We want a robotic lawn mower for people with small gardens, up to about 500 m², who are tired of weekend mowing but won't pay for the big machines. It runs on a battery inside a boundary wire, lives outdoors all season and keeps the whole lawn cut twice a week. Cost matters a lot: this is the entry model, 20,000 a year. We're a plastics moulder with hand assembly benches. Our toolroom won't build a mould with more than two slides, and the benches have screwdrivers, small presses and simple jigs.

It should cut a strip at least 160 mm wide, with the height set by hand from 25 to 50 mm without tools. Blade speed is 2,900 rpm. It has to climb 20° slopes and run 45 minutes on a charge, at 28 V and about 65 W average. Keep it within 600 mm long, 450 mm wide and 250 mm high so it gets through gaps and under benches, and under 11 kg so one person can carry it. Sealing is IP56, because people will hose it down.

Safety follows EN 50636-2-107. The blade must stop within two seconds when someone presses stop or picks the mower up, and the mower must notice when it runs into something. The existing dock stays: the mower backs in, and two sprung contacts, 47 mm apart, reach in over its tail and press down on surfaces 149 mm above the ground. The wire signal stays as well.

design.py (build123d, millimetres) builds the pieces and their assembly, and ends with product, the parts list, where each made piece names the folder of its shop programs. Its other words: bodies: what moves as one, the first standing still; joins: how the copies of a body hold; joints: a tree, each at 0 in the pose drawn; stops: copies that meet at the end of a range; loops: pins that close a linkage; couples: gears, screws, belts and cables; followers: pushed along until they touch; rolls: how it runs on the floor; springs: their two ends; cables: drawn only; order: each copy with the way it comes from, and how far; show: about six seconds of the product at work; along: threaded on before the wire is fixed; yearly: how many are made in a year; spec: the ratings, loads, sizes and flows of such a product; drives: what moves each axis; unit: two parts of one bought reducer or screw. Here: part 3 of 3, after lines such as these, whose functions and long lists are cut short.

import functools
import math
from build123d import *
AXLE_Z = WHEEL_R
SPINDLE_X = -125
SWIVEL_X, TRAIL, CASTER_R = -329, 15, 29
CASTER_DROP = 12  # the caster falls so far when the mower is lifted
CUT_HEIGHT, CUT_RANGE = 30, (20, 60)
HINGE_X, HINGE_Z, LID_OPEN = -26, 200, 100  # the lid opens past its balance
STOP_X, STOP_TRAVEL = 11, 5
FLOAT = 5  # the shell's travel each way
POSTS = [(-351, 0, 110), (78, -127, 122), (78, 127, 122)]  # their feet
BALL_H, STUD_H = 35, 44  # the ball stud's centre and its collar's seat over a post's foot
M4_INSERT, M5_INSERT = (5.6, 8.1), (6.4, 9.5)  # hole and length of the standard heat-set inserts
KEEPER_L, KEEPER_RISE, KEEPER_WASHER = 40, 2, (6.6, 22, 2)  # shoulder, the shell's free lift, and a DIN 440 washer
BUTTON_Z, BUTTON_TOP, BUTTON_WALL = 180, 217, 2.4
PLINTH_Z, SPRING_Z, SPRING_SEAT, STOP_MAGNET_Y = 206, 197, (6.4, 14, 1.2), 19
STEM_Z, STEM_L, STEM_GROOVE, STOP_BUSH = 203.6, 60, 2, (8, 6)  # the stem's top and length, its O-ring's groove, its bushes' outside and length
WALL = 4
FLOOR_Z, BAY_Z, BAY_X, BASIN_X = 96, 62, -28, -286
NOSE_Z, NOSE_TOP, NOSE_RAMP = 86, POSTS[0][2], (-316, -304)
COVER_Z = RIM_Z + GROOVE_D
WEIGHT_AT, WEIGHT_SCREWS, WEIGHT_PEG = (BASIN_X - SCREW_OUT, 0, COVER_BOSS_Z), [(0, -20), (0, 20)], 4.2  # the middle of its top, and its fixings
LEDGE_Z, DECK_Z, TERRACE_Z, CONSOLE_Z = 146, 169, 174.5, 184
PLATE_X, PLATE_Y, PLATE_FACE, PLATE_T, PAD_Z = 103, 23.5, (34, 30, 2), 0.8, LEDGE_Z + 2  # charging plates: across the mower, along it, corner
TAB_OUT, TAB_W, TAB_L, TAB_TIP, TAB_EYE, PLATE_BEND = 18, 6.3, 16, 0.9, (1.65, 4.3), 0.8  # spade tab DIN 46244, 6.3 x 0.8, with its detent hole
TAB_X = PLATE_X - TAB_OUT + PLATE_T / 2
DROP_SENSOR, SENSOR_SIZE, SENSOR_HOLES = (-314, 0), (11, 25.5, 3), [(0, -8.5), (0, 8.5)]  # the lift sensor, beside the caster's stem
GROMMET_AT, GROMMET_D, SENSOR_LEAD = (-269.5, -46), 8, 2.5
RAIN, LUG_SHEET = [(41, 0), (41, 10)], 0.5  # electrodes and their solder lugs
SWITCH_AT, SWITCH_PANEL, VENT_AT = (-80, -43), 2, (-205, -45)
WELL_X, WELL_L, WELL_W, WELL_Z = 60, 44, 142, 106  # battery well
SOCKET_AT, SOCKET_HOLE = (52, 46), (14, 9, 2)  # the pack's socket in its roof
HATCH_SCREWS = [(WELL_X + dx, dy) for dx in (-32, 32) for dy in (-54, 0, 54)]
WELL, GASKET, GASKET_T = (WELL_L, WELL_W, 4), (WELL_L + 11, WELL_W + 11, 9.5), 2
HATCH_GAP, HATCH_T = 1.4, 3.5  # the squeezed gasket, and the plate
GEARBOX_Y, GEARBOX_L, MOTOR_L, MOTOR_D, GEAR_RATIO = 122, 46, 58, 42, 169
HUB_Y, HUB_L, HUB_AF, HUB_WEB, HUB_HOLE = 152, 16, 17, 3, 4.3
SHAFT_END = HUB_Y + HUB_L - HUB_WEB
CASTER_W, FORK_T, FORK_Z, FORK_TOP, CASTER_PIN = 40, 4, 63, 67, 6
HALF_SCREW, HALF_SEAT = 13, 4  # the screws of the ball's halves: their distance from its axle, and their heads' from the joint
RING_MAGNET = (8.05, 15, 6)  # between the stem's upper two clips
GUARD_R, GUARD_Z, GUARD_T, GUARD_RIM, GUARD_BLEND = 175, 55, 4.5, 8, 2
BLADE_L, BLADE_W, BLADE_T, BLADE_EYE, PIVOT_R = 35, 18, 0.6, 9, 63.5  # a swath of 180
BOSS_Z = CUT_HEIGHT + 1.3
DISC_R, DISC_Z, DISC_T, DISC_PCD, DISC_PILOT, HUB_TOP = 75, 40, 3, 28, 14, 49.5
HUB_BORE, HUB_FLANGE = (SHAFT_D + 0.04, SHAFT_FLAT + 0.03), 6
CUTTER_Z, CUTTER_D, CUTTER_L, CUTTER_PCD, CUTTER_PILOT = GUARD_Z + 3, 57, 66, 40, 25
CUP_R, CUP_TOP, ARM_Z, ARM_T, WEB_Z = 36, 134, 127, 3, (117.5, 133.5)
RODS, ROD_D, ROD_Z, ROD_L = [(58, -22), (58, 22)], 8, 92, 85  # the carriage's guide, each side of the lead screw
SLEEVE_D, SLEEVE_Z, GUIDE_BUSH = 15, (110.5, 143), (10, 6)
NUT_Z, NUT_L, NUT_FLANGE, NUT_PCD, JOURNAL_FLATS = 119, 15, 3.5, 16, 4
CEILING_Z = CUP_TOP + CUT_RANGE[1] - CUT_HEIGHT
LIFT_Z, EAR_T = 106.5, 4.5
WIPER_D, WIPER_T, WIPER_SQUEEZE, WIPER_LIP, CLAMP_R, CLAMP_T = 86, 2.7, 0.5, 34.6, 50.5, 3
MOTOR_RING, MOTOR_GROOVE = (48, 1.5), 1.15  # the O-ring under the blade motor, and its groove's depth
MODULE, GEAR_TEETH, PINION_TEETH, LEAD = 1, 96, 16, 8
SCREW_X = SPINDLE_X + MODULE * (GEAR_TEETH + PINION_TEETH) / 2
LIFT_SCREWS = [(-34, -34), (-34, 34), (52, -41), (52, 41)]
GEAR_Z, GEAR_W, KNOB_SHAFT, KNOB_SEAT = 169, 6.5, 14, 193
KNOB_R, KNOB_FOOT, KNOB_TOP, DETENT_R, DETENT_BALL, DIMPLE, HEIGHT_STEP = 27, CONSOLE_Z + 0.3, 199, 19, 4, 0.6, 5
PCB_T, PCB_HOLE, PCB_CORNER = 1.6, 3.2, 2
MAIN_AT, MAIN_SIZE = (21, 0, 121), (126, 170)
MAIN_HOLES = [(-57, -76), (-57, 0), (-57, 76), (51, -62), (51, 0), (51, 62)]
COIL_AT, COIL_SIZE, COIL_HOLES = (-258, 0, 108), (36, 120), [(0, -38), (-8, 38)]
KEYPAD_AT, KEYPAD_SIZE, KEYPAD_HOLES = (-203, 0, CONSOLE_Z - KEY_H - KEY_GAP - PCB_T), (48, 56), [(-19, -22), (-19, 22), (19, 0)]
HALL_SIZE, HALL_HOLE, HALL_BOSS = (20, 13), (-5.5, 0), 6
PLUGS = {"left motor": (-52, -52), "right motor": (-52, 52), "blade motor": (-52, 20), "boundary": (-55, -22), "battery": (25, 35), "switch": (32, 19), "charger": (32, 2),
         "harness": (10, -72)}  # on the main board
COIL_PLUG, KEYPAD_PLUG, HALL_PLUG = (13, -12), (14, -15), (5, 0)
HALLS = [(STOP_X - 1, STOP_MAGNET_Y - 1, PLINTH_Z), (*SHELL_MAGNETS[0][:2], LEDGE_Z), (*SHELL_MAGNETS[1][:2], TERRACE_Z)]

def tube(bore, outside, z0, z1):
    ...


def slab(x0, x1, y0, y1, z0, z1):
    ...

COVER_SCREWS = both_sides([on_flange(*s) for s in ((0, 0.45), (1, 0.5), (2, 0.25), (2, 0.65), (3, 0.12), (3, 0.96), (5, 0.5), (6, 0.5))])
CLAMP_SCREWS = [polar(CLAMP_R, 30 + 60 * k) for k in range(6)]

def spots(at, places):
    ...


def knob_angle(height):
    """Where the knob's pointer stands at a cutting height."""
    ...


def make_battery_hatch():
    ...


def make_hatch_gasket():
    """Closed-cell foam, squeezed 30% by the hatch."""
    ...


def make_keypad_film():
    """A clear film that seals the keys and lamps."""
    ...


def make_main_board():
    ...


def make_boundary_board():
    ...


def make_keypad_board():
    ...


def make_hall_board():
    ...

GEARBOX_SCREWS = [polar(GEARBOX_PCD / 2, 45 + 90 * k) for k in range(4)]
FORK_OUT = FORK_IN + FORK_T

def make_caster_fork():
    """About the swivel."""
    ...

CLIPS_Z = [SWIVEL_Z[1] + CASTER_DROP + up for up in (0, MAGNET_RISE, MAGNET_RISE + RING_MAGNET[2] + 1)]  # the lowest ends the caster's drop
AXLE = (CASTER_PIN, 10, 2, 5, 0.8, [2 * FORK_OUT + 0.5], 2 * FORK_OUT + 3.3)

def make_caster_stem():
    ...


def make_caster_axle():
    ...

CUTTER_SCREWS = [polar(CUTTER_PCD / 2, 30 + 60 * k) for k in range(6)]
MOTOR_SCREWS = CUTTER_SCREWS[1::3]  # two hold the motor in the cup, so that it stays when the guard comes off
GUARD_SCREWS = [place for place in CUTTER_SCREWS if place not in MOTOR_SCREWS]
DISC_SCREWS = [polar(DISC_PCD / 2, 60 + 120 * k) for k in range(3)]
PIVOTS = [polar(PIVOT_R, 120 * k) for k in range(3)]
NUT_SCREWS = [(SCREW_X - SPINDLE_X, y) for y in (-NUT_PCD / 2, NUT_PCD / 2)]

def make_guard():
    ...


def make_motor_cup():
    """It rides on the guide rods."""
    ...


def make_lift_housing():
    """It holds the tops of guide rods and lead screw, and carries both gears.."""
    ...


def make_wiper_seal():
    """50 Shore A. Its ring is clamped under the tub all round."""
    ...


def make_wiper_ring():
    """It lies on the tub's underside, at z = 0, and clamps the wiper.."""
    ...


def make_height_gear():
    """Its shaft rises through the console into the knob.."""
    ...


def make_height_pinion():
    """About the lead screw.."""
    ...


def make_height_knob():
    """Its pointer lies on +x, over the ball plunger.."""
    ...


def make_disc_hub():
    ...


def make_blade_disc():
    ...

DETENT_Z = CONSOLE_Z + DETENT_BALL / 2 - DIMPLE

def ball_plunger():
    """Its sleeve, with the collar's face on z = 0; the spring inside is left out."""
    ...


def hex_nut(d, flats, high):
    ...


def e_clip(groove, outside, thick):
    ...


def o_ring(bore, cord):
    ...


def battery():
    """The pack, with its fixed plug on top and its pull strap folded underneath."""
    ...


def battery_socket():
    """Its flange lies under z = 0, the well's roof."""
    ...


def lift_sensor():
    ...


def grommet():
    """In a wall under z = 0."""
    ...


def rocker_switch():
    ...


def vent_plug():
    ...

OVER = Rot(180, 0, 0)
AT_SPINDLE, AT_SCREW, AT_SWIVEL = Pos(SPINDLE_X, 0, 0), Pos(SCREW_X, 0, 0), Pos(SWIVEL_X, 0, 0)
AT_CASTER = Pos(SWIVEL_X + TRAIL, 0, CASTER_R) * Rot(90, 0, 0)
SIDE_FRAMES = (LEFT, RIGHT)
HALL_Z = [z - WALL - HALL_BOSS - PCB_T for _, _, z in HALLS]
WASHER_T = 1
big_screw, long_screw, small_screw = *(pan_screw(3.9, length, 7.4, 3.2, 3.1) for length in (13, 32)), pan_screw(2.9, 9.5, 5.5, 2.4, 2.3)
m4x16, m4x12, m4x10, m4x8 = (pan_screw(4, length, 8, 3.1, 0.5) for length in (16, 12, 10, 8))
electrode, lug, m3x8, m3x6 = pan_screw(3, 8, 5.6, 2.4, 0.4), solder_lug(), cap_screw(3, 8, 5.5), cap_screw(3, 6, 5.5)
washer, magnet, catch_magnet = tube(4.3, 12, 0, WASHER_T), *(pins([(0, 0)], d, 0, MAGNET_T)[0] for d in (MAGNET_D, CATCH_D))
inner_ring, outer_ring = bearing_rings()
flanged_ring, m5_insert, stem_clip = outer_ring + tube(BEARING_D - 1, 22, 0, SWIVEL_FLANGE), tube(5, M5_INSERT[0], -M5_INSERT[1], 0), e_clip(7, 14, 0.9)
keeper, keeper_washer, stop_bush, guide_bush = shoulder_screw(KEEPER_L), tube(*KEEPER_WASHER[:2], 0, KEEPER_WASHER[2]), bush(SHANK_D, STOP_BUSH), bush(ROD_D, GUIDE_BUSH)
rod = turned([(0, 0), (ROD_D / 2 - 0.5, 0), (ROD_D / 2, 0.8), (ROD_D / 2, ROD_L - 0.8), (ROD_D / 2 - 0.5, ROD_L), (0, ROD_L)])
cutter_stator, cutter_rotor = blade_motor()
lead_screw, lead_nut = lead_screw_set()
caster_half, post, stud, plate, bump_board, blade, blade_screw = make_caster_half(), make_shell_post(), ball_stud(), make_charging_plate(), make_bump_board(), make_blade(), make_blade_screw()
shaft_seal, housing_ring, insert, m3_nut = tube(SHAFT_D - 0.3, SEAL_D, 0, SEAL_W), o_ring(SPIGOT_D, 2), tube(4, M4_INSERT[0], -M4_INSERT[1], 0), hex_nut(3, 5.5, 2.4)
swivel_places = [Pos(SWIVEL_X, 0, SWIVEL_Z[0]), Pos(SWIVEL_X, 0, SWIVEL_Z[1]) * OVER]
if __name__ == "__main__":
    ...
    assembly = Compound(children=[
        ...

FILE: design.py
        *[side * Pos(x, y, GEARBOX_Y + 3) * m3x8 for side in SIDE_FRAMES for x, y in GEARBOX_SCREWS],  # Gearbox screw, thread lock
        *[place * inner_ring for place in swivel_places],  # Swivel inner ring
        *[place * flanged_ring for place in swivel_places],  # Swivel outer ring
        AT_SWIVEL * make_caster_fork(),  # Caster fork-1
        Pos(SWIVEL_X, 0, FORK_Z) * make_caster_stem(),  # Caster stem-1
        *[Pos(SWIVEL_X, 0, z) * stem_clip for z in CLIPS_Z],  # Stem clip
        Pos(SWIVEL_X, 0, CLIPS_Z[1] + 0.9) * tube(*RING_MAGNET[:2], 0, RING_MAGNET[2]),  # Lift magnet-1
        Pos(*DROP_SENSOR, COVER_Z + WALL) * lift_sensor(),  # Lift sensor-1
        *[Pos(x, y, COVER_Z + WALL + SENSOR_SIZE[2]) * small_screw for x, y in spots(DROP_SENSOR, SENSOR_HOLES)],  # Sensor screw
        Pos(*GROMMET_AT, LEDGE_Z) * grommet(),  # Grommet-1
        *[AT_CASTER * Rot(0, turn, 0) * caster_half for turn in (0, 180)],  # Caster half
        *[AT_CASTER * Rot(0, turn, 0) * Pos(-HALF_SCREW, 0, HALF_SEAT) * small_screw for turn in (0, 180)],  # Caster screw
        AT_CASTER * Pos(0, 0, -FORK_OUT - 0.15) * make_caster_axle(),  # Caster axle-1
        AT_CASTER * Pos(0, 0, AXLE[5][0] - FORK_OUT - 0.1) * e_clip(5, 11, 0.7),  # Axle clip-1
        AT_SPINDLE * make_guard(),  # Guard-1
        AT_SPINDLE * make_motor_cup(),  # Motor cup-1
        AT_SPINDLE * cutter_stator,  # Blade motor stator-1
        AT_SPINDLE * cutter_rotor,  # Blade motor rotor-1
        Pos(SPINDLE_X, 0, CUTTER_Z - MOTOR_GROOVE / 2) * o_ring(*MOTOR_RING),  # Motor O-ring-1

        *[AT_SPINDLE * Pos(x, y, GUARD_Z) * OVER * m4x8 for x, y in MOTOR_SCREWS],  # Motor screw, thread lock
        *[AT_SPINDLE * Pos(x, y, GUARD_Z - GUARD_T) * OVER * m4x12 for x, y in GUARD_SCREWS],  # Guard screw, thread lock
        AT_SPINDLE * make_disc_hub(),  # Disc hub-1
        AT_SPINDLE * Pos(0, 0, DISC_Z - DISC_T - WASHER_T) * washer,  # Hub washer-1
        AT_SPINDLE * Pos(0, 0, DISC_Z - DISC_T - WASHER_T) * OVER * m4x10,  # Hub screw, thread lock-1
        AT_SPINDLE * make_blade_disc(),  # Blade disc-1
        *[AT_SPINDLE * Pos(x, y, DISC_Z - DISC_T) * OVER * m4x8 for x, y in DISC_SCREWS],  # Disc screw, thread lock
        *[AT_SPINDLE * Pos(x, y, BOSS_Z) * OVER * insert for x, y in PIVOTS],  # Blade insert
        *[AT_SPINDLE * Rot(0, 0, 120 * k) * Pos(PIVOT_R, 0, CUT_HEIGHT) * blade for k in range(3)],  # Blade
        *[AT_SPINDLE * Pos(x, y, CUT_HEIGHT) * blade_screw for x, y in PIVOTS],  # Blade screw, thread lock
        Pos(SPINDLE_X, 0, FLOOR_Z - WIPER_T - WIPER_SQUEEZE / 2) * make_wiper_seal(),  # Wiper seal-1
        Pos(SPINDLE_X, 0, FLOOR_Z) * make_wiper_ring(),  # Wiper ring-1
        *[AT_SPINDLE * Pos(x, y, FLOOR_Z - CLAMP_T) * OVER * small_screw for x, y in CLAMP_SCREWS],  # Wiper screw
        *[AT_SPINDLE * Pos(x, y, ROD_Z) * rod for x, y in RODS],  # Guide rod
        *[AT_SPINDLE * Pos(x, y, z) * guide_bush for z in (SLEEVE_Z[0], SLEEVE_Z[1] - GUIDE_BUSH[1]) for x, y in RODS],  # Guide bush
        AT_SPINDLE * make_lift_housing(),  # Lift housing-1
        *[AT_SPINDLE * Pos(x, y, LIFT_Z + EAR_T) * big_screw for x, y in LIFT_SCREWS],  # Lift screw
        AT_SCREW * lead_screw,  # Lead screw-1
        AT_SCREW * lead_nut,  # Lead nut-1
        *[AT_SPINDLE * Pos(x, y, ARM_Z) * m3x6 for x, y in NUT_SCREWS],  # Nut screw, thread lock
        AT_SCREW * make_height_pinion(),  # Height pinion-1
        AT_SPINDLE * make_height_gear(),  # Height gear-1
        Pos(SPINDLE_X, 0, CONSOLE_Z - 1) * o_ring(KNOB_SHAFT - 0.5, 1.5),  # Knob O-ring-1
        AT_SPINDLE * make_height_knob(),  # Height knob-1
        Pos(SPINDLE_X, 0, KNOB_SEAT + 2.4) * big_screw,  # Knob screw-1
        Pos(SPINDLE_X + DETENT_R, 0, DETENT_Z) * Solid.make_sphere(DETENT_BALL / 2),  # Detent ball-1
        Pos(SPINDLE_X + DETENT_R, 0, KNOB_FOOT) * ball_plunger(),  # Detent plunger-1
        Pos(WELL_X, 0, BAY_Z + 2) * battery(),  # Battery-1
        Pos(*SOCKET_AT, WELL_Z) * battery_socket(),  # Battery socket-1
        Pos(WELL_X, 0, WELL_Z - 1.75) * slab(-15, 15, -60, 20, 0, 2),  # Battery pad-1
        Pos(WELL_X, 0, 0) * make_battery_hatch(),  # Battery hatch-1
        Pos(WELL_X, 0, BAY_Z - (HATCH_GAP + GASKET_T) / 2) * make_hatch_gasket(),  # Hatch gasket-1
        *[Pos(x, y, BAY_Z - HATCH_GAP - HATCH_T) * OVER * big_screw for x, y in HATCH_SCREWS],  # Hatch screw
        Pos(MAIN_AT) * make_main_board(),  # Main board-1
        Pos(COIL_AT) * make_boundary_board(),  # Boundary board-1
        *[Pos(x, y, at[2] + PCB_T) * small_screw for at, screws in ((MAIN_AT, MAIN_HOLES), (COIL_AT, COIL_HOLES)) for x, y in spots(at, screws)],  # Board screw
        Pos(KEYPAD_AT) * make_keypad_board(),  # Keypad board-1
        *[Pos(x, y, KEYPAD_AT[2]) * OVER * small_screw for x, y in spots(KEYPAD_AT, KEYPAD_HOLES)],  # Keypad screw
        Pos(KEYPAD_AT[0], 0, CONSOLE_Z) * make_keypad_film(),  # Keypad film-1
        Pos(*HALLS[0][:2], HALL_Z[0]) * make_hall_board(),  # Hall board-1
        *[Pos(*at[:2], z) * bump_board for at, z in zip(HALLS[1:], HALL_Z[1:])],  # Bump board
        *[Pos(*spots(at, [HALL_HOLE])[0], z) * OVER * small_screw for at, z in zip(HALLS, HALL_Z)],  # Hall screw
        Pos(*SWITCH_AT, CONSOLE_Z) * rocker_switch(),  # Main switch-1
        *[Pos(PLATE_X, y, PAD_Z) * Rot(0, 0, 90) * plate for y in (-PLATE_Y, PLATE_Y)],  # Charging plate
        *[Pos(x, y, TERRACE_Z) * electrode for x, y in RAIN],  # Rain electrode
        *[Pos(x, y, TERRACE_Z - WALL) * lug for x, y in RAIN],  # Electrode lug
        *[Pos(x, y, TERRACE_Z - WALL - LUG_SHEET - 2.4) * m3_nut for x, y in RAIN],  # Electrode nut
        Pos(*VENT_AT, FLOOR_Z) * vent_plug(),  # Vent plug-1
        Pos(*VENT_AT, FLOOR_Z + WALL) * hex_nut(12, 17, 4),  # Vent nut-1
    ])


# ======== Product

def made(name, material, finish, **more):
    return {name: {"folder": name.split(",")[0].lower().replace(" ", "_"), "material": material, "finish": finish, **more}}


def tapped(d, pitch, places, z0, z1):
    return [{"male": False, "d": d, "pitch": pitch, "from": [x, y, z0], "to": [x, y, z1]} for x, y in places]


def shank(d, pitch, end):
    return [{"male": True, "d": d, "pitch": pitch, "from": [0, 0, 0], "to": [0, 0, end]}]


def copies(name, *numbers):
    return [f"{name}-{n}" for n in numbers]


def count(name, last, first=1):
    return copies(name, *range(first, last + 1))


def put(names, way, travel):
    return {"put": [names] if isinstance(names, str) else names, "from": way, "travel": travel}


UP, DOWN = [0, 0, 1], [0, 0, -1]
GREEN, YELLOW, BLACK = "#44934f plastic", "#e6c229 plastic", "#1c1c1e plastic"
GEARMOTOR = "brushless DC motor 42 mm 28 V 20 W with Hall sensor encoder, on a planetary gearbox 169:1"  # its shaft is finished to order
BLADE_MOTOR = "brushless DC motor 57 mm 28 V 50 W 2900 rpm with Hall sensor encoder and sealed bearings"
LEAD_SET = "lead screw Tr8x8, four starts, with flanged nut"  # its ends are finished to order
WHEEL_SIDES = ((1, "left", -1), (2, "right", 1))
POST_NAMES = ("front post", "left post", "right post")
KEEPER_PARTS = ("Keeper insert", "Keeper washer", "Keeper screw, thread lock")
SWAY = math.degrees(math.asin(FLOAT / BALL_H))
STAINLESS = {"finish": "stainless steel", "material": "stainless steel 304"}

pieces = {
    **made("Tub", "PP-GF30", BLACK), **made("Cover", "ABS", YELLOW), **made("Shell", "ASA", GREEN), **made("Lid", "PC", "#0c0c0e plastic"),
    **made("Stop button", "ASA", "#e23a22 plastic"), **made("Shell post", "rubber EPDM", "black rubber"),
    **made("Wheel", "PA6-GF30", GREEN), **made("Tyre", "TPE", "black rubber"), **made("Wheel cap", "ASA", "#747474 plastic"),
    **made("Wheel hub", "sintered stainless steel", "stainless steel"), **made("Axle housing", "aluminium A380", "aluminium"), **made("Bearing spacer", "aluminium 6061-T6", "aluminium"),
    **made("Caster fork", "PA6-GF30", BLACK), **made("Caster half", "PA6", BLACK), **made("Caster stem", "stainless steel 304", "stainless steel"),
    **made("Caster axle", "stainless steel 304", "stainless steel"), **made("Guard", "PA6-GF30", BLACK), **made("Motor cup", "PA6-GF30", BLACK), **made("Lift housing", "PA6-GF30", BLACK),
    **made("Height gear", "acetal (POM)", "white plastic"), **made("Height pinion", "PA6", "white plastic"), **made("Height knob", "ABS", BLACK),
    **made("Disc hub", "aluminium A380", "aluminium", threads=tapped(4, 0.7, DISC_SCREWS, DISC_Z, DISC_Z + HUB_FLANGE)), **made("Blade disc", "PA6-GF30", BLACK),
    **made("Blade", "stainless steel 420", "stainless steel"),
    **made("Blade screw, thread lock", "stainless steel 304", "stainless steel", threads=[{"male": True, "d": 4, "pitch": 0.7, "from": [0, 0, 2], "to": [0, 0, 8.3]}]),
    **made("Stop spring", "stainless steel 304", "stainless steel"), **made("Wiper ring", "PA6-GF30", BLACK),
    **made("Wiper seal", "rubber EPDM", "black rubber"), **made("Battery hatch", "ABS", BLACK), **made("Hatch gasket", "foam", "black foam"),
    **made("Charging plate", "brass C260", "nickel"), **made("Keypad film", "PET", "clear"), **made("Nose weight", "mild steel S235", "black paint"),
    **made("Main board", "FR4", "green"), **made("Boundary board", "FR4", "green"), **made("Keypad board", "FR4", "green"), **made("Hall board", "FR4", "green"), **made("Bump board", "FR4", "green"),
    "Wheel motor stator": {"bought": GEARMOTOR, "finish": "blackened steel", "material": "steel", "grams": 340},
    "Wheel motor rotor": {"bought": GEARMOTOR, "finish": "steel", "material": "steel", "grams": 115},
    "Gearbox housing": {"bought": GEARMOTOR, "finish": "zinc steel", "material": "steel", "grams": 340, "threads": tapped(3, 0.5, GEARBOX_SCREWS, GEARBOX_Y, GEARBOX_Y - 7)},
    "Gearbox output": {"bought": GEARMOTOR, **STAINLESS, "grams": 70, "threads": tapped(4, 0.7, [(0, 0)], SHAFT_END, SHAFT_END - 11)},
    "Blade motor stator": {"bought": BLADE_MOTOR, "finish": "blackened steel", "material": "steel", "grams": 600, "threads": tapped(4, 0.7, CUTTER_SCREWS, CUTTER_Z, CUTTER_Z + 8)},
    "Blade motor rotor": {"bought": BLADE_MOTOR, **STAINLESS, "grams": 230, "threads": tapped(4, 0.7, [(0, 0)], DISC_Z - DISC_T + 0.3, DISC_Z - DISC_T + 11.3)},
    "Lead screw": {"bought": LEAD_SET, **STAINLESS, "grams": 22},
    "Lead nut": {"bought": LEAD_SET, "finish": "brass", "material": "brass", "grams": 14, "threads": tapped(3, 0.5, [(0, y) for _, y in NUT_SCREWS], ARM_Z - ARM_T, ARM_Z - ARM_T - NUT_FLANGE)},
    "Battery": {"bought": "lithium-ion battery pack 28 V 2 Ah, seven 18650 cells, with protection board, thermistor, blind-mate plug and pull strap", "finish": "blue plastic", "material": "plastic", "grams": 500},
    "Battery socket": {"bought": "snap-in blind-mate panel socket, three poles, 8.5 A", "finish": "black plastic", "material": "PA6", "grams": 2},
    "Battery pad": {"bought": "self-adhesive foam pad 80 x 30 x 2", "finish": "black foam", "material": "foam", "grams": 1},
    **{name: {"bought": "sealed ball bearing 698-2RS, 8 x 19 x 6", "finish": "steel", "material": "bearing steel", "grams": grams} for name, grams in (("Bearing inner ring", 2.5), ("Bearing outer ring", 5))},
    **{name: {"bought": "flanged stainless sealed ball bearing SF698-2RS, 8 x 19 x 6", "finish": "stainless steel", "material": "stainless steel 420", "grams": grams}
       for name, grams in (("Swivel inner ring", 2.5), ("Swivel outer ring", 6))},
    "Shaft seal": {"bought": "shaft seal 8 x 15 x 3 NBR", "finish": "black rubber", "material": "rubber NBR", "grams": 1},
    "Seal cord": {"bought": "silicone sealing cord 3 mm, 40 Shore A", "finish": "white rubber", "material": "silicone", "grams": 10},
    "Housing O-ring": {"bought": "ORING 44x2"}, "Motor O-ring": {"bought": "ORING 48x1.5"}, "Knob O-ring": {"bought": "ORING 13.5x1.5"}, "Stop O-ring": {"bought": "ORING 5.8x1.5"},
    "Spring seat": {"bought": "washer NF E 25-514 M, 6.4 x 14 x 1.2", **STAINLESS, "grams": 1},
    "Keeper washer": {"bought": "large washer DIN 440, 6.6 x 22 x 2", **STAINLESS, "grams": 5.5},
    **{name: {"bought": f"shoulder screw ISO 7379, 6 x {length}, M5", **STAINLESS, "grams": grams, "threads": shank(5, 0.8, 9.5)}
       for name, length, grams in (("Keeper screw, thread lock", KEEPER_L, 13), ("Stop stem, thread lock", STEM_L, 17))},
    "Stop bush": {"bought": "self-lubricating plain bush 6 x 8 x 6", "finish": "grey plastic", "material": "acetal (POM)", "grams": 0.2},
    "Guide bush": {"bought": "wrapped plain bush 8 x 10 x 6, PTFE on bronze", "finish": "bronze", "material": "phosphor bronze", "grams": 1.3},
    "Lift sensor": {"bought": "potted Hall switch with flange, 25.5 x 11 x 3, 5 V, open collector, IP67, with three-core lead", "finish": "black plastic", "material": "PA6", "grams": 2},
    "Lift magnet": {"bought": "neodymium ring magnet 15 x 8 x 6, axial, epoxy coated", "finish": "black paint", "material": "steel", "grams": 5.7},
    "Grommet": {"bought": "sealing grommet for a 2.5 cable in a hole of 8, IP67", "finish": "black rubber", "material": "rubber EPDM", "grams": 0.5},
    "Ball stud": {"bought": "ball stud DIN 71803 C, ball 8, M5 x 10.2", **STAINLESS, "grams": 5, "threads": shank(5, 0.8, 10.2)},
    "Shell magnet": {"bought": "MAGNET 8x3"}, "Stop magnet": {"bought": "MAGNET 8x3"}, "Catch magnet": {"bought": "MAGNET 6x3"},  # all with the south pole down
    **{name: {"bought": "TAPPING 3.9x13", **STAINLESS} for name in ("Cover screw", "Axle screw", "Lift screw", "Knob screw", "Hatch screw")}, "Weight screw": {"bought": "TAPPING 3.9x32", **STAINLESS},
    **{name: {"bought": "TAPPING 2.9x9.5", **STAINLESS} for name in ("Wiper screw", "Sensor screw", "Board screw", "Keypad screw", "Hall screw", "Caster screw")},
    "Wheel screw, thread lock": {"bought": "ISO7045 M4x16", **STAINLESS}, "Guard screw, thread lock": {"bought": "ISO7045 M4x12", **STAINLESS},
    **{name: {"bought": "ISO7045 M4x8", **STAINLESS} for name in ("Motor screw, thread lock", "Disc screw, thread lock")},
    "Hub screw, thread lock": {"bought": "ISO7045 M4x10", **STAINLESS}, "Nut screw, thread lock": {"bought": "ISO4762 M3x6", **STAINLESS},
    **{name: {"bought": f"sealing screw M3x8, {head}, with an O-ring under its head", **STAINLESS, "grams": 0.8, "threads": shank(3, 0.5, -8)}
       for name, head in (("Gearbox screw, thread lock", "socket cap"), ("Rain electrode", "pan head"))},
    **{name: {"bought": "large washer DIN 9021, 4.3 x 12 x 1", **STAINLESS, "grams": 1} for name in ("Wheel washer", "Hub washer")},
    "Electrode lug": {"bought": "solder lug M3, tinned", "finish": "tin", "material": "brass", "grams": 0.2}, "Electrode nut": {"bought": "ISO4032 M3", **STAINLESS},
    **{name: {"bought": "ISO2338 4x80", **STAINLESS} for name in ("Hinge pin", "Lid stop pin")}, "Guide rod": {"bought": "ISO2338 8x85", **STAINLESS},
    "Stem clip": {"bought": "DIN6799 7", **STAINLESS}, "Axle clip": {"bought": "DIN6799 5", **STAINLESS},
    **{name: {"bought": f"heat-set insert M{d}, {length} long, for a hole of {hole}", "finish": "brass", "material": "brass", "grams": grams, "threads": tapped(d, pitch, [(0, 0)], 0, -length)}
       for names, d, pitch, (hole, length), grams in ((["Blade insert"], 4, 0.7, M4_INSERT, 0.8), (["Stud insert", "Keeper insert", "Stop insert"], 5, 0.8, M5_INSERT, 1)) for name in names},
    **{name: {"bought": "press-in spring ball plunger GN 614, size 5, 4 to 7 N", **STAINLESS, "grams": grams} for name, grams in (("Detent plunger", 0.4), ("Detent ball", 0.3))},
    "Main switch": {"bought": "snap-in rocker switch 21 x 15, 10 A, IP65 with boot and panel gasket", "finish": "black plastic", "material": "PA6", "grams": 5},
    "Vent plug": {"bought": "membrane vent plug M12x1.5 with seal, IP67", "finish": "black plastic", "material": "PA6", "grams": 3, "threads": shank(12, 1.5, 10)},
    "Vent nut": {"bought": "gland lock nut M12x1.5", "finish": "black plastic", "material": "PA6", "grams": 1, "threads": tapped(12, 1.5, [(0, 0)], 0, 4)},
}

bodies = {
    "frame": ["Tub-1"],
    **{name: [f"Shell post-{n}"] for n, name in enumerate(POST_NAMES, 1)},
    "shell": ["Shell-1", *count("Stud insert", 3), *count("Ball stud", 3), *count("Shell magnet", 2), *(copy for name in KEEPER_PARTS for copy in count(name, 4))],
    "lid": ["Lid-1", "Catch magnet-1"],
    "stop button": ["Stop button-1", "Stop magnet-1", "Stop insert-1", "Stop stem, thread lock-1"],
    **{f"{side} wheel": [*(f"{name}-{n}" for name in ("Wheel", "Tyre", "Wheel cap", "Wheel hub", "Wheel washer", "Wheel screw, thread lock", "Gearbox output")),
                         *copies("Bearing inner ring", 2 * n - 1, 2 * n)] for n, side, _ in WHEEL_SIDES},
    **{f"{side} rotor": [f"Wheel motor rotor-{n}"] for n, side, _ in WHEEL_SIDES},
    "swivel": ["Swivel inner ring-1"],
    "upper swivel ring": ["Swivel inner ring-2"],
    "caster": ["Caster fork-1", "Caster stem-1", *count("Stem clip", len(CLIPS_Z)), "Lift magnet-1", "Caster axle-1", "Axle clip-1"],
    "caster wheel": [*count("Caster half", 2), *count("Caster screw", 2)],
    "carriage": ["Motor cup-1", "Guard-1", "Blade motor stator-1", "Motor O-ring-1", *count("Motor screw, thread lock", 2), *count("Guard screw, thread lock", 4),
                 "Lead nut-1", *count("Nut screw, thread lock", 2), *count("Guide bush", 4)],
    "spindle": ["Blade motor rotor-1", "Disc hub-1", "Hub washer-1", "Hub screw, thread lock-1", "Blade disc-1", *count("Disc screw, thread lock", 3), *count("Blade insert", 3),
                *count("Blade screw, thread lock", 3)],
    **{f"blade {n}": [f"Blade-{n}"] for n in (1, 2, 3)},
    "lead screw": ["Lead screw-1", "Height pinion-1"],
    "knob": ["Height gear-1", "Height knob-1", "Knob screw-1", "Detent plunger-1"],
    "detent": ["Detent ball-1"],
}

joins = [
    *([f"Shell post-{n}", "Tub-1", "snap"] for n in (1, 2, 3)),
    *([f"Shell magnet-{n}", "Shell-1", "glue"] for n in (1, 2)),
    ["Catch magnet-1", "Lid-1", "glue"], ["Catch magnet-2", "Cover-1", "glue"], ["Stop magnet-1", "Stop button-1", "glue"],
    *([copy, "Cover-1", "press"] for copy in ("Hinge pin-1", "Lid stop pin-1", *count("Stop bush", 2))),
    *([copy, "Motor cup-1", "press"] for copy in count("Guide bush", 4)), ["Guide rod-1", "Tub-1", "press"], ["Detent plunger-1", "Height knob-1", "press"],
    *(join for n in (1, 2) for join in (
        [f"Tyre-{n}", f"Wheel-{n}", "overmould"], [f"Wheel cap-{n}", f"Wheel-{n}", "snap"],
        [f"Shaft seal-{n}", f"Axle housing-{n}", "press"],  # its rubber skin is oversize as sold
        [f"Charging plate-{n}", "Cover-1", "glue"],  # bedded in sealant, which also fills the slot of its tab
        *([f"Bearing outer ring-{k}", f"Axle housing-{n}", "press"] for k in (2 * n - 1, 2 * n)),
        [f"Swivel outer ring-{n}", "Tub-1", "press"])),
    *([copy, "Caster stem-1", "snap"] for copy in count("Stem clip", len(CLIPS_Z))), ["Caster stem-1", "Caster fork-1", "press"], ["Axle clip-1", "Caster axle-1", "snap"],
    # The inserts' knurls, 0.7 over their holes, are melted in and left out
    *([copy, into, "press"] for name, last, into in (("Blade", 3, "Blade disc-1"), ("Stud", 3, "Shell-1"), ("Keeper", 4, "Shell-1"), ("Stop", 1, "Stop button-1")) for copy in count(f"{name} insert", last)),
    ["Keypad film-1", "Cover-1", "glue"], ["Main switch-1", "Cover-1", "snap"], ["Battery pad-1", "Battery-1", "glue"], ["Battery socket-1", "Tub-1", "snap"], ["Grommet-1", "Cover-1", "snap"],
]

LIFT = [h - CUT_HEIGHT for h in CUT_RANGE]
joints = [
    *({"name": f"{side} wheel", "type": "hinge", "on": "frame", "moves": f"{side} wheel", "at": [0, way * HUB_Y, AXLE_Z], "axis": [0, -1, 0]} for _, side, way in WHEEL_SIDES),
    *({"name": f"{side} rotor", "type": "hinge", "on": "frame", "moves": f"{side} rotor", "at": [0, way * 45, AXLE_Z], "axis": [0, -1, 0]} for _, side, way in WHEEL_SIDES),
    {"name": "caster swivel", "type": "hinge", "on": "frame", "moves": "swivel", "at": [SWIVEL_X, 0, FLOOR_Z], "axis": UP},
    {"name": "upper swivel ring", "type": "hinge", "on": "frame", "moves": "upper swivel ring", "at": [SWIVEL_X, 0, NOSE_TOP], "axis": UP},
    {"name": "caster drop", "type": "slide", "on": "swivel", "moves": "caster", "at": [SWIVEL_X, 0, FLOOR_Z], "axis": DOWN, "range": [0, CASTER_DROP], "holds_by": "load", "lifted": True},
    {"name": "caster roll", "type": "hinge", "on": "caster", "moves": "caster wheel", "at": [SWIVEL_X + TRAIL, 0, CASTER_R], "axis": [0, -1, 0]},
    {"name": "height knob", "type": "hinge", "on": "frame", "moves": "knob", "at": [SPINDLE_X, 0, CONSOLE_Z], "axis": UP, "range": [knob_angle(h) for h in CUT_RANGE],
     "holds_by": ["Detent ball-1", "Cover-1"]},
    {"name": "detent", "type": "slide", "on": "knob", "moves": "detent", "at": [SPINDLE_X + DETENT_R, 0, DETENT_Z], "axis": UP, "range": [0, DIMPLE + 0.2]},
    {"name": "lead screw", "type": "hinge", "on": "frame", "moves": "lead screw", "at": [SCREW_X, 0, CEILING_Z], "axis": UP},
    {"name": "cutting height", "type": "slide", "on": "frame", "moves": "carriage", "at": [SPINDLE_X + RODS[0][0], 0, ARM_Z], "axis": UP, "range": LIFT},
    {"name": "spindle", "type": "hinge", "on": "carriage", "moves": "spindle", "at": [SPINDLE_X, 0, CUTTER_Z], "axis": UP},
    *({"name": f"blade {n}", "type": "hinge", "on": "spindle", "moves": f"blade {n}", "at": [SPINDLE_X + x, y, CUT_HEIGHT], "axis": UP} for n, (x, y) in enumerate(PIVOTS, 1)),
    # The posts bend as far sideways as fore and aft, and stretch until the keepers carry the mower; only the fore-and-aft sway is a joint
    {"name": "shell float", "type": "hinge", "on": "frame", "moves": POST_NAMES[0], "at": POSTS[0], "axis": [0, 1, 0], "range": [-SWAY, SWAY], "flexes": "Shell post-1"},
    *({"name": POST_NAMES[k], "type": "hinge", "on": "frame", "moves": POST_NAMES[k], "at": POSTS[k], "axis": [0, 1, 0], "flexes": f"Shell post-{k + 1}"} for k in (1, 2)),
    {"name": "shell socket", "type": "hinge", "on": POST_NAMES[0], "moves": "shell", "at": [*POSTS[0][:2], POSTS[0][2] + BALL_H], "axis": [0, 1, 0]},
    {"name": "lid", "type": "hinge", "on": "frame", "moves": "lid", "at": [HINGE_X, 0, HINGE_Z], "axis": [0, 1, 0], "range": [0, LID_OPEN], "holds_by": "hand"},  # open, it leans on its stop; shut, two magnets hold it
    {"name": "stop button", "type": "slide", "on": "frame", "moves": "stop button", "at": [STOP_X, 0, PLINTH_Z], "axis": DOWN, "range": [0, STOP_TRAVEL]},
]


def drive_unit(n, side, way):
    """Seal and bearings are pressed into the housing while it stands on its nose; it then slides over the greased shaft, and the whole goes into the tub, lead first."""
    out, back = [0, way, 0], [0, -way, 0]
    bearing = lambda k: [f"Bearing inner ring-{k}", f"Bearing outer ring-{k}"]
    return [
        {"group": f"{side} drive", "steps": [
            {"put": [f"{name}-{n}" for name in ("Gearbox housing", "Gearbox output", "Wheel motor stator", "Wheel motor rotor")]},
            {"group": f"{side} housing", "steps": [{"put": [f"Axle housing-{n}"]}, put(f"Shaft seal-{n}", back, 32), put(bearing(2 * n), back, 28), put(f"Bearing spacer-{n}", back, 22),
                                                   put(bearing(2 * n - 1), back, 12), put(f"Housing O-ring-{n}", back, 20)]},
            put(f"@{side} housing", out, 48), put(count("Gearbox screw, thread lock", 4 * n, 4 * n - 3), out, 35)]},
        put(f"@{side} drive", out, 135), put(count("Axle screw", 4 * n, 4 * n - 3), out, 20)]


def wheel_unit(n, side, way):
    out = [0, way, 0]
    return [put(f"Wheel hub-{n}", out, 22),
            {"group": f"{side} wheel", "steps": [{"put": [f"Wheel-{n}"]}, {"put": [f"Tyre-{n}"], "in_place": "poured"}]},  # the tyre is injected over the wheel
            put(f"@{side} wheel", out, 30), put(f"Wheel washer-{n}", out, 18), put(f"Wheel screw, thread lock-{n}", out, 30), put(f"Wheel cap-{n}", out, 42)]


def keeper_unit(n):
    return [{"group": f"keeper {n}", "steps": [{"put": [f"Keeper screw, thread lock-{n}"]}, put(f"Keeper washer-{n}", UP, 55)]}, put(f"@keeper {n}", DOWN, 80)]


order = [
    {"put": ["Tub-1"]},
    *(step for side in WHEEL_SIDES for step in drive_unit(*side)),
    put(["Vent plug-1", "Battery socket-1"], DOWN, 60), put("Vent nut-1", UP, 30), put("Guide rod-1", UP, 35),
    {"group": "carriage", "steps": [{"put": ["Motor cup-1"]}, put(count("Guide bush", 2), DOWN, 60), put(count("Guide bush", 4, 3), UP, 10),
                                    put(["Lead nut-1", "Lead screw-1"], DOWN, 70), put(count("Nut screw, thread lock", 2), UP, 65), put("Motor O-ring-1", UP, 90),
                                    put(["Blade motor stator-1", "Blade motor rotor-1"], UP, 110), put(count("Motor screw, thread lock", 2), DOWN, 30)]},
    put("@carriage", UP, 100), put("Guide rod-2", UP, 60), put("Lift housing-1", UP, 80), put(count("Lift screw", 4), UP, 80), put("Height pinion-1", UP, 15), put("Height gear-1", UP, 20),
    put("Nose weight-1", DOWN, 60), put(count("Weight screw", len(WEIGHT_SCREWS)), DOWN, 45),
    put("Wiper seal-1", DOWN, 65), put("Wiper ring-1", DOWN, 65), put(count("Wiper screw", 6), DOWN, 70),
    put("Guard-1", DOWN, 40), put(count("Guard screw, thread lock", 4), DOWN, 45), put("Disc hub-1", DOWN, 30), put("Hub washer-1", DOWN, 15), put("Hub screw, thread lock-1", DOWN, 25),
    {"group": "disc", "steps": [{"put": ["Blade disc-1"]}, put(count("Blade insert", 3), DOWN, 12), put(count("Blade", 3), DOWN, 8), put(count("Blade screw, thread lock", 3), DOWN, 14)]},
    put("@disc", DOWN, 25), put(count("Disc screw, thread lock", 3), DOWN, 25),
    put(["Swivel inner ring-1", "Swivel outer ring-1"], DOWN, 25), put(["Swivel inner ring-2", "Swivel outer ring-2"], UP, 15),
    {"group": "caster", "steps": [{"put": ["Caster fork-1"]}, put("Caster stem-1", DOWN, 110), {"group": "ball", "steps": [{"put": ["Caster half-1"]}, put("Caster half-2", [0, 1, 0], 10),
                                                                                                         put("Caster screw-1", [0, -1, 0], 30), put("Caster screw-2", [0, 1, 0], 30)]},
                                  put("@ball", DOWN, 45), put("Caster axle-1", [0, 1, 0], 60), put("Axle clip-1", [-1, 0, 0], 30)]},
    put("@caster", DOWN, 85), put(count("Stem clip", 2), [-1, 0, 0], 15), put("Lift magnet-1", UP, 15), put("Stem clip-3", [-1, 0, 0], 15), put(count("Shell post", 3), UP, 20),
    put(["Main board-1", "Boundary board-1"], UP, 30), put(count("Board screw", 8), UP, 30), put("Seal cord-1", UP, 15),
    {"group": "cover", "steps": [
        {"put": ["Cover-1"]}, put(["Keypad board-1", "Hall board-1", *count("Bump board", 2), "Stop bush-2"], DOWN, 90), put([*count("Keypad screw", 3), *count("Hall screw", 3)], DOWN, 90),
        put(["Keypad film-1", "Main switch-1", "Catch magnet-2", *count("Charging plate", 2), *count("Rain electrode", 2), "Grommet-1", "Lift sensor-1", "Stop bush-1"], UP, 30),
        put(count("Sensor screw", 2), UP, 15), put(count("Electrode lug", 2), DOWN, 55), put(count("Electrode nut", 2), DOWN, 50),
        put("Stop O-ring-1", UP, 15), put("Spring seat-1", UP, 15), put("Stop spring-1", UP, 25),
        {"group": "button", "steps": [{"put": ["Stop button-1"]}, put(["Stop magnet-1", "Stop insert-1"], DOWN, 40)]}, put("@button", UP, 40),
        put("Stop stem, thread lock-1", DOWN, 100), put("Lid stop pin-1", [0, 1, 0], 80)]},
    put("@cover", UP, 85), put(count("Cover screw", len(COVER_SCREWS)), UP, 20),
    put("Knob O-ring-1", UP, 20), {"group": "knob", "steps": [{"put": ["Height knob-1"]}, put(["Detent plunger-1", "Detent ball-1"], DOWN, 10)]}, put("@knob", UP, 20), put("Knob screw-1", UP, 22),
    {"group": "lid", "steps": [{"put": ["Lid-1"]}, put("Catch magnet-1", DOWN, 20)]}, put("@lid", UP, 50), put("Hinge pin-1", [0, 1, 0], 100),
    {"group": "battery", "steps": [{"put": ["Battery-1"]}, put("Battery pad-1", UP, 8)]}, put("@battery", DOWN, 50),
    {"group": "hatch", "steps": [{"put": ["Battery hatch-1"]}, put("Hatch gasket-1", UP, 10)]}, put("@hatch", DOWN, 15), put(count("Hatch screw", len(HATCH_SCREWS)), DOWN, 20),
    *(step for side in WHEEL_SIDES for step in wheel_unit(*side)),
    {"group": "shell", "steps": [{"put": ["Shell-1"]}, put([*count("Stud insert", 3), *count("Keeper insert", 4), *count("Shell magnet", 2)], DOWN, 40), put(count("Ball stud", 3), DOWN, 40)]},
    put("@shell", UP, 170), *(step for n in (1, 2, 3, 4) for step in keeper_unit(n)),
]

# Supply rails
#   28 V, 2 Ah: battery -> socket -> battery plug -> 7 A fuse -> main switch -> bridges; 2.3 A mean, 6.6 A peak
#   charge, 29.4 V, 2.7 A: the two plates -> charger plug -> 4 A fuse -> shunt -> charge transistor -> Schottky diode -> battery;
#     the controller switches it by the pack's voltage, current and thermistor, which has the battery lead's third core
#   5 V, 0.5 A: step-down converter from 28 V, for the motors' Hall sensors, lift sensor, brake relay and buzzer; 3.3 V, 0.2 A from it, for controller and sensors
# Loads and inputs, all on the main board
#   left and right motor: a three-phase bridge each, which the controller holds to 1 A; blade motor: six transistors, whose driver limits them to 4.4 A;
#     an eight-core lead to each motor also brings back three Hall signals
#   stop button and lift sensor, three cores each: pressed, dropped, or with any core broken, they clear a latch, as does a supply under 20 V. Without the controller's help
#     this pulls the wheels' phases to ground and drops the relay that shorts the blade motor, which stops the disc in 0.6 s; with the power off the relay brakes it too.
#     The controller chops the wheels' enables while they brake, and resets a bridge that an overcurrent has latched off
#   front and rear bump sensors: three-axis, four cores each on an I2C bus of its own; tilt sensor: on the board
#   boundary coils: amplified on their board, two analogue inputs, four cores; keypad and lamps: ten cores; rain electrodes: an analogue input; there is no fan
# The cover's sensors and keypad are taped into one harness with one keyed plug, and no other two of its plugs are alike. Its leads let the cover rise 60 before they are unplugged.
# Each lead runs straight through its mated plug to the header; the plugs and spade receptacles are left out
FORE, AFT, TO_LEFT, TO_RIGHT = [-1, 0, 0], [1, 0, 0], [0, -1, 0], [0, 1, 0]
MICRO_FIT_H, VH_H, PH_H = (17.5, 9), (16.5, 11), (9, 6)  # heights of the mated plug and of its header


def lead(d, finishes, start, way, plug, high=PH_H, rows=(TO_RIGHT, AFT), pitch=2, pin=(0, 0)):
    """Cores side by side, one for each finish: from a place and direction, along a way of points on the frame, down into a plug of the main board.
    rows: how the pins lie at the start and at that plug; pin: the middle of its own pins there."""
    ends = [["frame", (MAIN_AT[0] + PLUGS[plug][0] + pin[0], PLUGS[plug][1] + pin[1], MAIN_AT[2] + PCB_T + z), DOWN] for z in high]
    stations = [*start, *(["frame", p, v] for p, v in way), *ends]
    sides = [Vector(UP).cross(Vector(v)).normalized() * (d + 0.1) if v[0] or v[1] else Vector(TO_RIGHT) * (d + 0.1) for _, _, v in stations]
    for k, row, beside in ((0, rows[0], 1), (-2, rows[1], -3), (-1, rows[1], -3)):
        sides[k] = Vector(row) * math.copysign(pitch, Vector(row).dot(sides[beside]))
    return [{"d": d, "finish": f"{finish} rubber", "through": [[body, list(Vector(p) + side * (n - (len(finishes) - 1) / 2)), list(v)] for (body, p, v), side in zip(stations, sides)]}
            for n, finish in enumerate(finishes)]


def leaving(x, y, z, way):
    return [["frame", (x, y, z), way]]


def from_hall(k):
    return leaving(HALLS[k][0] + HALL_PLUG[0], HALLS[k][1], HALL_Z[k] - 5, DOWN)


BUMP_CORES = ("red", "white", "yellow", "black")
leads = [
    # Each wheel motor's lead leaves its back face, so that it goes through the tub's bore ahead of the motor
    *(lead(4.5, ["black"], leaving(8, way * (GEARBOX_Y - GEARBOX_L - MOTOR_L), AXLE_Z + 12, (0, -way, 0)),
           [((-8, way * 3, 109), FORE), ((-25, way * 19, 111), (-0.2, way, 0)), ((-44, way * 50, 113), (-1, way * 0.6, 0.1)), ((-64, way * 59, 134), UP), ((-47, way * 56, 156), (1, way * -0.2, 0))],
           f"{side} motor", MICRO_FIT_H) for _, side, way in WHEEL_SIDES),
    lead(4.5, ["black"], [["carriage", (SPINDLE_X, 8, CUTTER_Z + CUTTER_L), (0, 1, 0.7)], *(["carriage", (SPINDLE_X, y, ARM_Z + 3.5), TO_RIGHT] for y in (28, 46))],
         [((-102, 72, 140), AFT), ((-76, 52, 150), (0.8, -1, 0.3)), ((-45, 34, 158), (1, -0.8, 0))], "blade motor", MICRO_FIT_H),
    lead(2.2, ("black", "white", "red"), leaving(SOCKET_AT[0] + SOCKET_HOLE[0] / 2, SOCKET_AT[1], WELL_Z + 7, AFT),
         [((78, 44, 113), (1, -0.3, 0)), ((92, 28, 120), (0.1, -1, 0.7)), ((78, 14, 136), (-1, -0.1, 0.4)), ((60, 15, 143), (-1, 0.3, 0.7)), ((48, 24, 152), (-0.3, 1, 0))],
         "battery", MICRO_FIT_H, (TO_RIGHT, AFT), 2.6),
    *(lead(2, ["red"], leaving(SWITCH_AT[0] + dx, SWITCH_AT[1], CONSOLE_Z - 16, DOWN),
           [((-66 + dx, -43 - dx / 2, 158 + dx / 2), (1, 0, 0)), ((-26, -30 - dx / 2, 160), (1, 0.5, 0)), ((-12 + dx / 2, 4, 152), (0.2, 1, -0.1)), ((14, 30 - dx / 2, 147), AFT),
            ((40, 19 - dx / 2, 149), (1, -0.1, 0))], "switch", VH_H, pin=(-dx * 0.57, 0)) for dx in (-3.5, 3.5)),
    *(lead(2, [finish], leaving(TAB_X, way * (PLATE_Y + TAB_W / 2), PAD_Z - 11, (0, way, 0)),
           [((83, way * 46, 133), (-0.4, way, -0.1)), ((72, way * 53, 131), FORE), ((63, way * 42, 130), (0, -way, 0)), ((68, way * 18, 129), (0.1, -way, 0.3)), ((61, 2 + way * 3, 140), (-1, -way * 0.3, 0))],
           "charger", pin=(way * 1.25, 0))
      for way, finish in ((-1, "black"), (1, "red"))),
    lead(1.1, BUMP_CORES, leaving(COIL_AT[0] + COIL_PLUG[0], COIL_PLUG[1], COIL_AT[2] + PCB_T + 5, UP),
         [((-232, -26, 126), (1, -1, 0)), ((-200, -68, 113), (1, -0.3, -0.1)), ((-120, -90, 110), AFT), ((-80, -68, 116), (1, 1, 0.2)), ((-52, -41, 130), (0.8, 1, 0.6)), ((-41, -25, 140), (0.8, 0.6, 0))],
         "boundary", rows=(TO_RIGHT, TO_RIGHT)),
    lead(1, ("red", "black", *["grey"] * 8), leaving(KEYPAD_AT[0] + KEYPAD_PLUG[0], KEYPAD_PLUG[1], KEYPAD_AT[2] - 5, DOWN),
         [((-180, -38, 152), (0.6, -1, 0)), ((-150, -70, 137), (1, -0.7, -0.3)), ((-110, -88, 134), AFT), ((-20, -101, 133), AFT), ((27, -88, 138), (0.3, 1, 0.05))], "harness", pin=(3, -1)),
    lead(SENSOR_LEAD, ["black"], leaving(DROP_SENSOR[0], -SENSOR_SIZE[1] / 2, COVER_Z + WALL + SENSOR_SIZE[2] / 2, TO_LEFT),
         [((-304, -36, 138), (0.6, -0.6, 0.6)), ((-283, -42, 158), AFT), ((*GROMMET_AT, LEDGE_Z + 2), DOWN), ((*GROMMET_AT, LEDGE_Z - WALL - 2), DOWN), ((-250, -48, 128), (1, -0.3, 0)),
          ((-190, -70, 127), (1, -0.3, 0)), ((-70, -92, 128), AFT), ((0, -88, 130), (1, 0, 0.1)), ((17, -81, 140), (0.6, 1, 0.1))], "harness", pin=(-10, -1)),
    lead(1.1, BUMP_CORES, from_hall(1), [((-244, -63, 120), AFT), ((-200, -75, 120), (1, -0.2, 0)), ((-70, -84, 123), AFT), ((-14, -72, 136), (1, 0.5, 0.1)), ((12, -58, 139), AFT), ((21, -64, 138), (0.2, -1, 0))],
         "harness", pin=(-9, 1)),
    # The leads of stop sensor, rear bump sensor and rain electrodes each lie in a service loop over the main board
    lead(1.1, ("red", "white", "black"), from_hall(0),
         [((20, 17, 165), (0.5, -0.3, -1)), ((28, 0, 156), TO_LEFT), ((12, -16, 156), FORE), ((-4, -30, 153), (0, -1, -0.2)), ((12, -44, 148), (1, 0, -0.2)), ((29, -63, 138), TO_LEFT)], "harness", pin=(-2, 1)),
    lead(1.1, BUMP_CORES, from_hall(2),
         [((56, 10, 153), TO_LEFT), ((34, -14, 146), (-1, -0.2, -0.2)), ((12, -28, 142), TO_LEFT), ((25, -40, 140), AFT), ((37, -52, 138), TO_LEFT), ((36, -64, 138), TO_LEFT)], "harness", pin=(5, 1)),

    *(lead(1.4, ["blue"], leaving(x - 7.5, y, TERRACE_Z - WALL - LUG_SHEET, DOWN),
           [((44 + y / 5, -8 + y / 5, 158), (1, -1, -0.2)), ((54 + y / 5, -22, 146), (0, -1, -1.5)), ((42, -28 - y / 5, 134), (-1, 0, -0.3)), ((23 + y / 5, -39, 131), TO_LEFT),
            ((38, -49 + y / 5, 131), (1, -0.2, 0)), ((43 + y / 5, -63, 138), (-0.3, -1, 0.1))], "harness", pin=(10 + y / 5, 1)) for x, y in RAIN),
]
cables = [core for cores in leads for core in cores]

product = {
    "name": "Robotic lawn mower",
    "yearly": 20000,
    "pieces": pieces,
    "bodies": bodies,
    "joins": joins,
    "joints": joints,
    "stops": [
        {"joint": "cutting height", "at": LIFT[0], "between": ["Lead nut-1", "Tub-1"]}, {"joint": "cutting height", "at": LIFT[1], "between": ["Motor cup-1", "Lift housing-1"]},
        {"joint": "lid", "at": 0, "between": ["Lid-1", "Cover-1"]}, {"joint": "lid", "at": LID_OPEN, "between": ["Lid-1", "Lid stop pin-1"]},
        {"joint": "stop button", "at": 0, "between": ["Stop stem, thread lock-1", "Cover-1"]}, {"joint": "stop button", "at": STOP_TRAVEL, "between": ["Stop button-1", "Cover-1"]},
        {"joint": "caster drop", "at": 0, "between": ["Caster fork-1", "Swivel inner ring-1"]}, {"joint": "caster drop", "at": CASTER_DROP, "between": ["Stem clip-1", "Swivel inner ring-2"]},
        *({"joint": "shell float", "at": at, "between": ["Keeper screw, thread lock-1", "Tub-1"]} for at in (-SWAY, SWAY)),
    ],
    "couples": [
        *({"follows": f"{side} rotor", "drive": f"{side} wheel", "ratio": GEAR_RATIO, "between": [f"Wheel motor rotor-{n}", f"Gearbox output-{n}"], "unit": True} for n, side, _ in WHEEL_SIDES),
        {"follows": "lead screw", "drive": "height knob", "ratio": -GEAR_TEETH / PINION_TEETH, "between": ["Height pinion-1", "Height gear-1"]},
        {"follows": "cutting height", "drive": "lead screw", "ratio": -LEAD / 360, "between": ["Lead nut-1", "Lead screw-1"], "unit": True},
    ],
    "followers": [{"joint": "detent", "between": ["Detent ball-1", "Cover-1"], "toward": -1}],
    "loops": [{"type": "ball", "between": [POST_NAMES[k], "shell"], "at": [*POSTS[k][:2], POSTS[k][2] + BALL_H], "axis": [0, 1, 0]} for k in (1, 2)],
    "springs": [
        {"copy": "Stop spring-1", "from": ["frame", [STOP_X, 0, SPRING_Z]], "to": ["stop button", [STOP_X, 0, BUTTON_TOP - BUTTON_WALL]]},
    ],
    "drives": [
        *({"joint": f"{side} wheel", "by": [f"Wheel motor stator-{n}", f"Wheel motor rotor-{n}"], "rated": 3, "peak": 6, "speed": 151, "brake": False} for n, side, _ in WHEEL_SIDES),
        {"joint": "spindle", "by": ["Blade motor stator-1", "Blade motor rotor-1"], "rated": 0.16, "peak": 0.32, "speed": 17400, "brake": False},  # the peak is what its bridge's 4.4 A give
    ],
    "rolls": {"along": [-1, 0, 0], "wheels": [["left wheel", "Tyre-1"], ["right wheel", "Tyre-2"], ["caster roll", "Caster half-1", "Caster half-2"]]},
    "cables": cables,
    "order": order,
    "show": [
        {"move": {"lid": LID_OPEN}, "seconds": 0.8}, {"move": {"height knob": knob_angle(55)}, "seconds": 1}, {"move": {"lid": 0, "height knob": 0}, "seconds": 0.8},
        {"move": {"roll": 600, "spindle": -2880}, "seconds": 2.4, "steady": True}, {"move": {"shell float": SWAY, "spindle": -3240}, "seconds": 0.3, "steady": True},
        {"move": {"roll": 400, "shell float": 0, "caster swivel": 180, "spindle": -4320}, "seconds": 1, "steady": True}, {"move": {"stop button": STOP_TRAVEL}, "seconds": 0.3},
    ],
    "spec": {"size": [520, 380, None], "grams": 9500, "volts": 28, "watts": 65, "ip": 56, "run_hours": 0.75, "use": "outdoor", "rpm": 2900},
}
